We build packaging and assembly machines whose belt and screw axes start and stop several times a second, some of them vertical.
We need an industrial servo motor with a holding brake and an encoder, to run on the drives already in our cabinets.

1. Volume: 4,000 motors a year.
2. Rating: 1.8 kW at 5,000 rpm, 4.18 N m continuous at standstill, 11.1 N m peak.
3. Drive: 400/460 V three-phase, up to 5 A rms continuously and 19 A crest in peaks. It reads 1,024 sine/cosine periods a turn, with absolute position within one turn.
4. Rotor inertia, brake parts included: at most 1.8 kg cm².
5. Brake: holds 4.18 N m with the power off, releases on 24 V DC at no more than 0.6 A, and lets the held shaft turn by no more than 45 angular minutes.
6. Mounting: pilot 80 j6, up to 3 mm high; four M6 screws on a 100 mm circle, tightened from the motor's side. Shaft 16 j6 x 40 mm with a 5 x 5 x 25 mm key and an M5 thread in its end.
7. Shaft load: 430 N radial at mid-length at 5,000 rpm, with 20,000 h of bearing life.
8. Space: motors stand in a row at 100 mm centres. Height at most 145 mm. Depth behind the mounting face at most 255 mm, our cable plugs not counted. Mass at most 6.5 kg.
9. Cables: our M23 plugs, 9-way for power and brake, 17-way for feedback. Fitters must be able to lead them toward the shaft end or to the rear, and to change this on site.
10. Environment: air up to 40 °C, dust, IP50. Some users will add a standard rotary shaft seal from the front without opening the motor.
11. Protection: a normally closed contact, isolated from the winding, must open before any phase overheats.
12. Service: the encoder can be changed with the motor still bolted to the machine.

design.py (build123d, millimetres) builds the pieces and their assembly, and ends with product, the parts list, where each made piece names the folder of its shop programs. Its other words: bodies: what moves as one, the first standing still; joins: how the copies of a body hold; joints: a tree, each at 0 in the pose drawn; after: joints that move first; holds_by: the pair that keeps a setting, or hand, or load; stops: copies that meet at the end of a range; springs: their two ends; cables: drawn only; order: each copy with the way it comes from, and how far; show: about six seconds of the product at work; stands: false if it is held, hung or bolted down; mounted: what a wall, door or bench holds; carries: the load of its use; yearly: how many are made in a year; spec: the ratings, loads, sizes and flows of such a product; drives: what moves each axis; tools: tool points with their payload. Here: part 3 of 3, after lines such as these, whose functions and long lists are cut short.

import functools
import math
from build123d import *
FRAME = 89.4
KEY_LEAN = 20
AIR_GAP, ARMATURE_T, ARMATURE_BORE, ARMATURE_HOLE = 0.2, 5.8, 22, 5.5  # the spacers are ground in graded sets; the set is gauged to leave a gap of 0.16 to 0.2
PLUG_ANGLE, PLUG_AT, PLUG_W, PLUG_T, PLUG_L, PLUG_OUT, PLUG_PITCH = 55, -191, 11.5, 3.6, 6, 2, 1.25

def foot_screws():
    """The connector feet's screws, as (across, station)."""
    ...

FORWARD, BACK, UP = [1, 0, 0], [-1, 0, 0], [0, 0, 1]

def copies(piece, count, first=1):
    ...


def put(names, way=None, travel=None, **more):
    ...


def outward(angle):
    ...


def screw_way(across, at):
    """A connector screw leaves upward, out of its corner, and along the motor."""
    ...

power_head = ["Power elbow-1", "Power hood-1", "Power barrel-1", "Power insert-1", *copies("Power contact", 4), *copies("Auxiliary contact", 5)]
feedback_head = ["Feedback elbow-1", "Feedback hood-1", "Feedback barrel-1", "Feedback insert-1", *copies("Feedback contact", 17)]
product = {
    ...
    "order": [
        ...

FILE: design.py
        {"group": "encoder", "steps": [put(["Encoder body-1", "Encoder shaft-1"]), put("Tether-1", FORWARD, 20), put(copies("Tether screw", 2), FORWARD, 15),
                                       put("Encoder plug-1", outward(PLUG_ANGLE), 10)]},
        put(copies("Lead sleeve", 2), UP, 10), put(copies("Connector seal", 2), UP, 10),
        put(["Power foot-1", *power_head], UP, 20), put(["Feedback foot-1", *feedback_head], UP, 20),
        *[put(name, path=screw_way(*place)) for name, place in zip(copies("Connector screw", 8), foot_screws())],  # each elbow is swivelled aside for the driver
        put(["Phase socket-1", *copies("Small socket", 2)], BACK, 45),
        put("@encoder", BACK, 35), put("Encoder screw-1", BACK, 45), put(copies("Tether screw", 2, 3), BACK, 30),
        put("Cover gasket-1", BACK, 10), put("Rear cover-1", BACK, 15), put(copies("Cover screw", 4), BACK, 20),
        put("Warning label-1", [0, -1, 0], 10), put("Warning label-2", [0, 1, 0], 10), put("Shaft key-1", outward(90 + KEY_LEAN), 15),
    ],
    "show": [{"move": {"brake": AIR_GAP}, "seconds": 0.3}, {"move": {"shaft": 180}, "seconds": 0.8}, {"move": {"shaft": -90}, "seconds": 0.8},
             {"move": {"shaft": 1080}, "seconds": 2}, {"move": {"brake": 0}, "seconds": 0.3},
             {"move": {"power swivel": 180, "feedback swivel": 180}, "seconds": 1.1}, {"move": {"power swivel": 0, "feedback swivel": 0}, "seconds": 1.1}],
    "stands": False,
    "mounted": ["Front flange-1"],
    "carries": [{"on": ["Shaft-1"], "newtons": 430}],
    "spec": {"size": [253.5, FRAME, 130], "grams": 5600, "volts": 460, "watts": 1800, "ip": 50, "mates": [["Front flange-1", "PCD 100"], ["Shaft-1", "M5"]],
             "loads": [{"joint": "shaft", "newton_metres": 11.1}]},
}
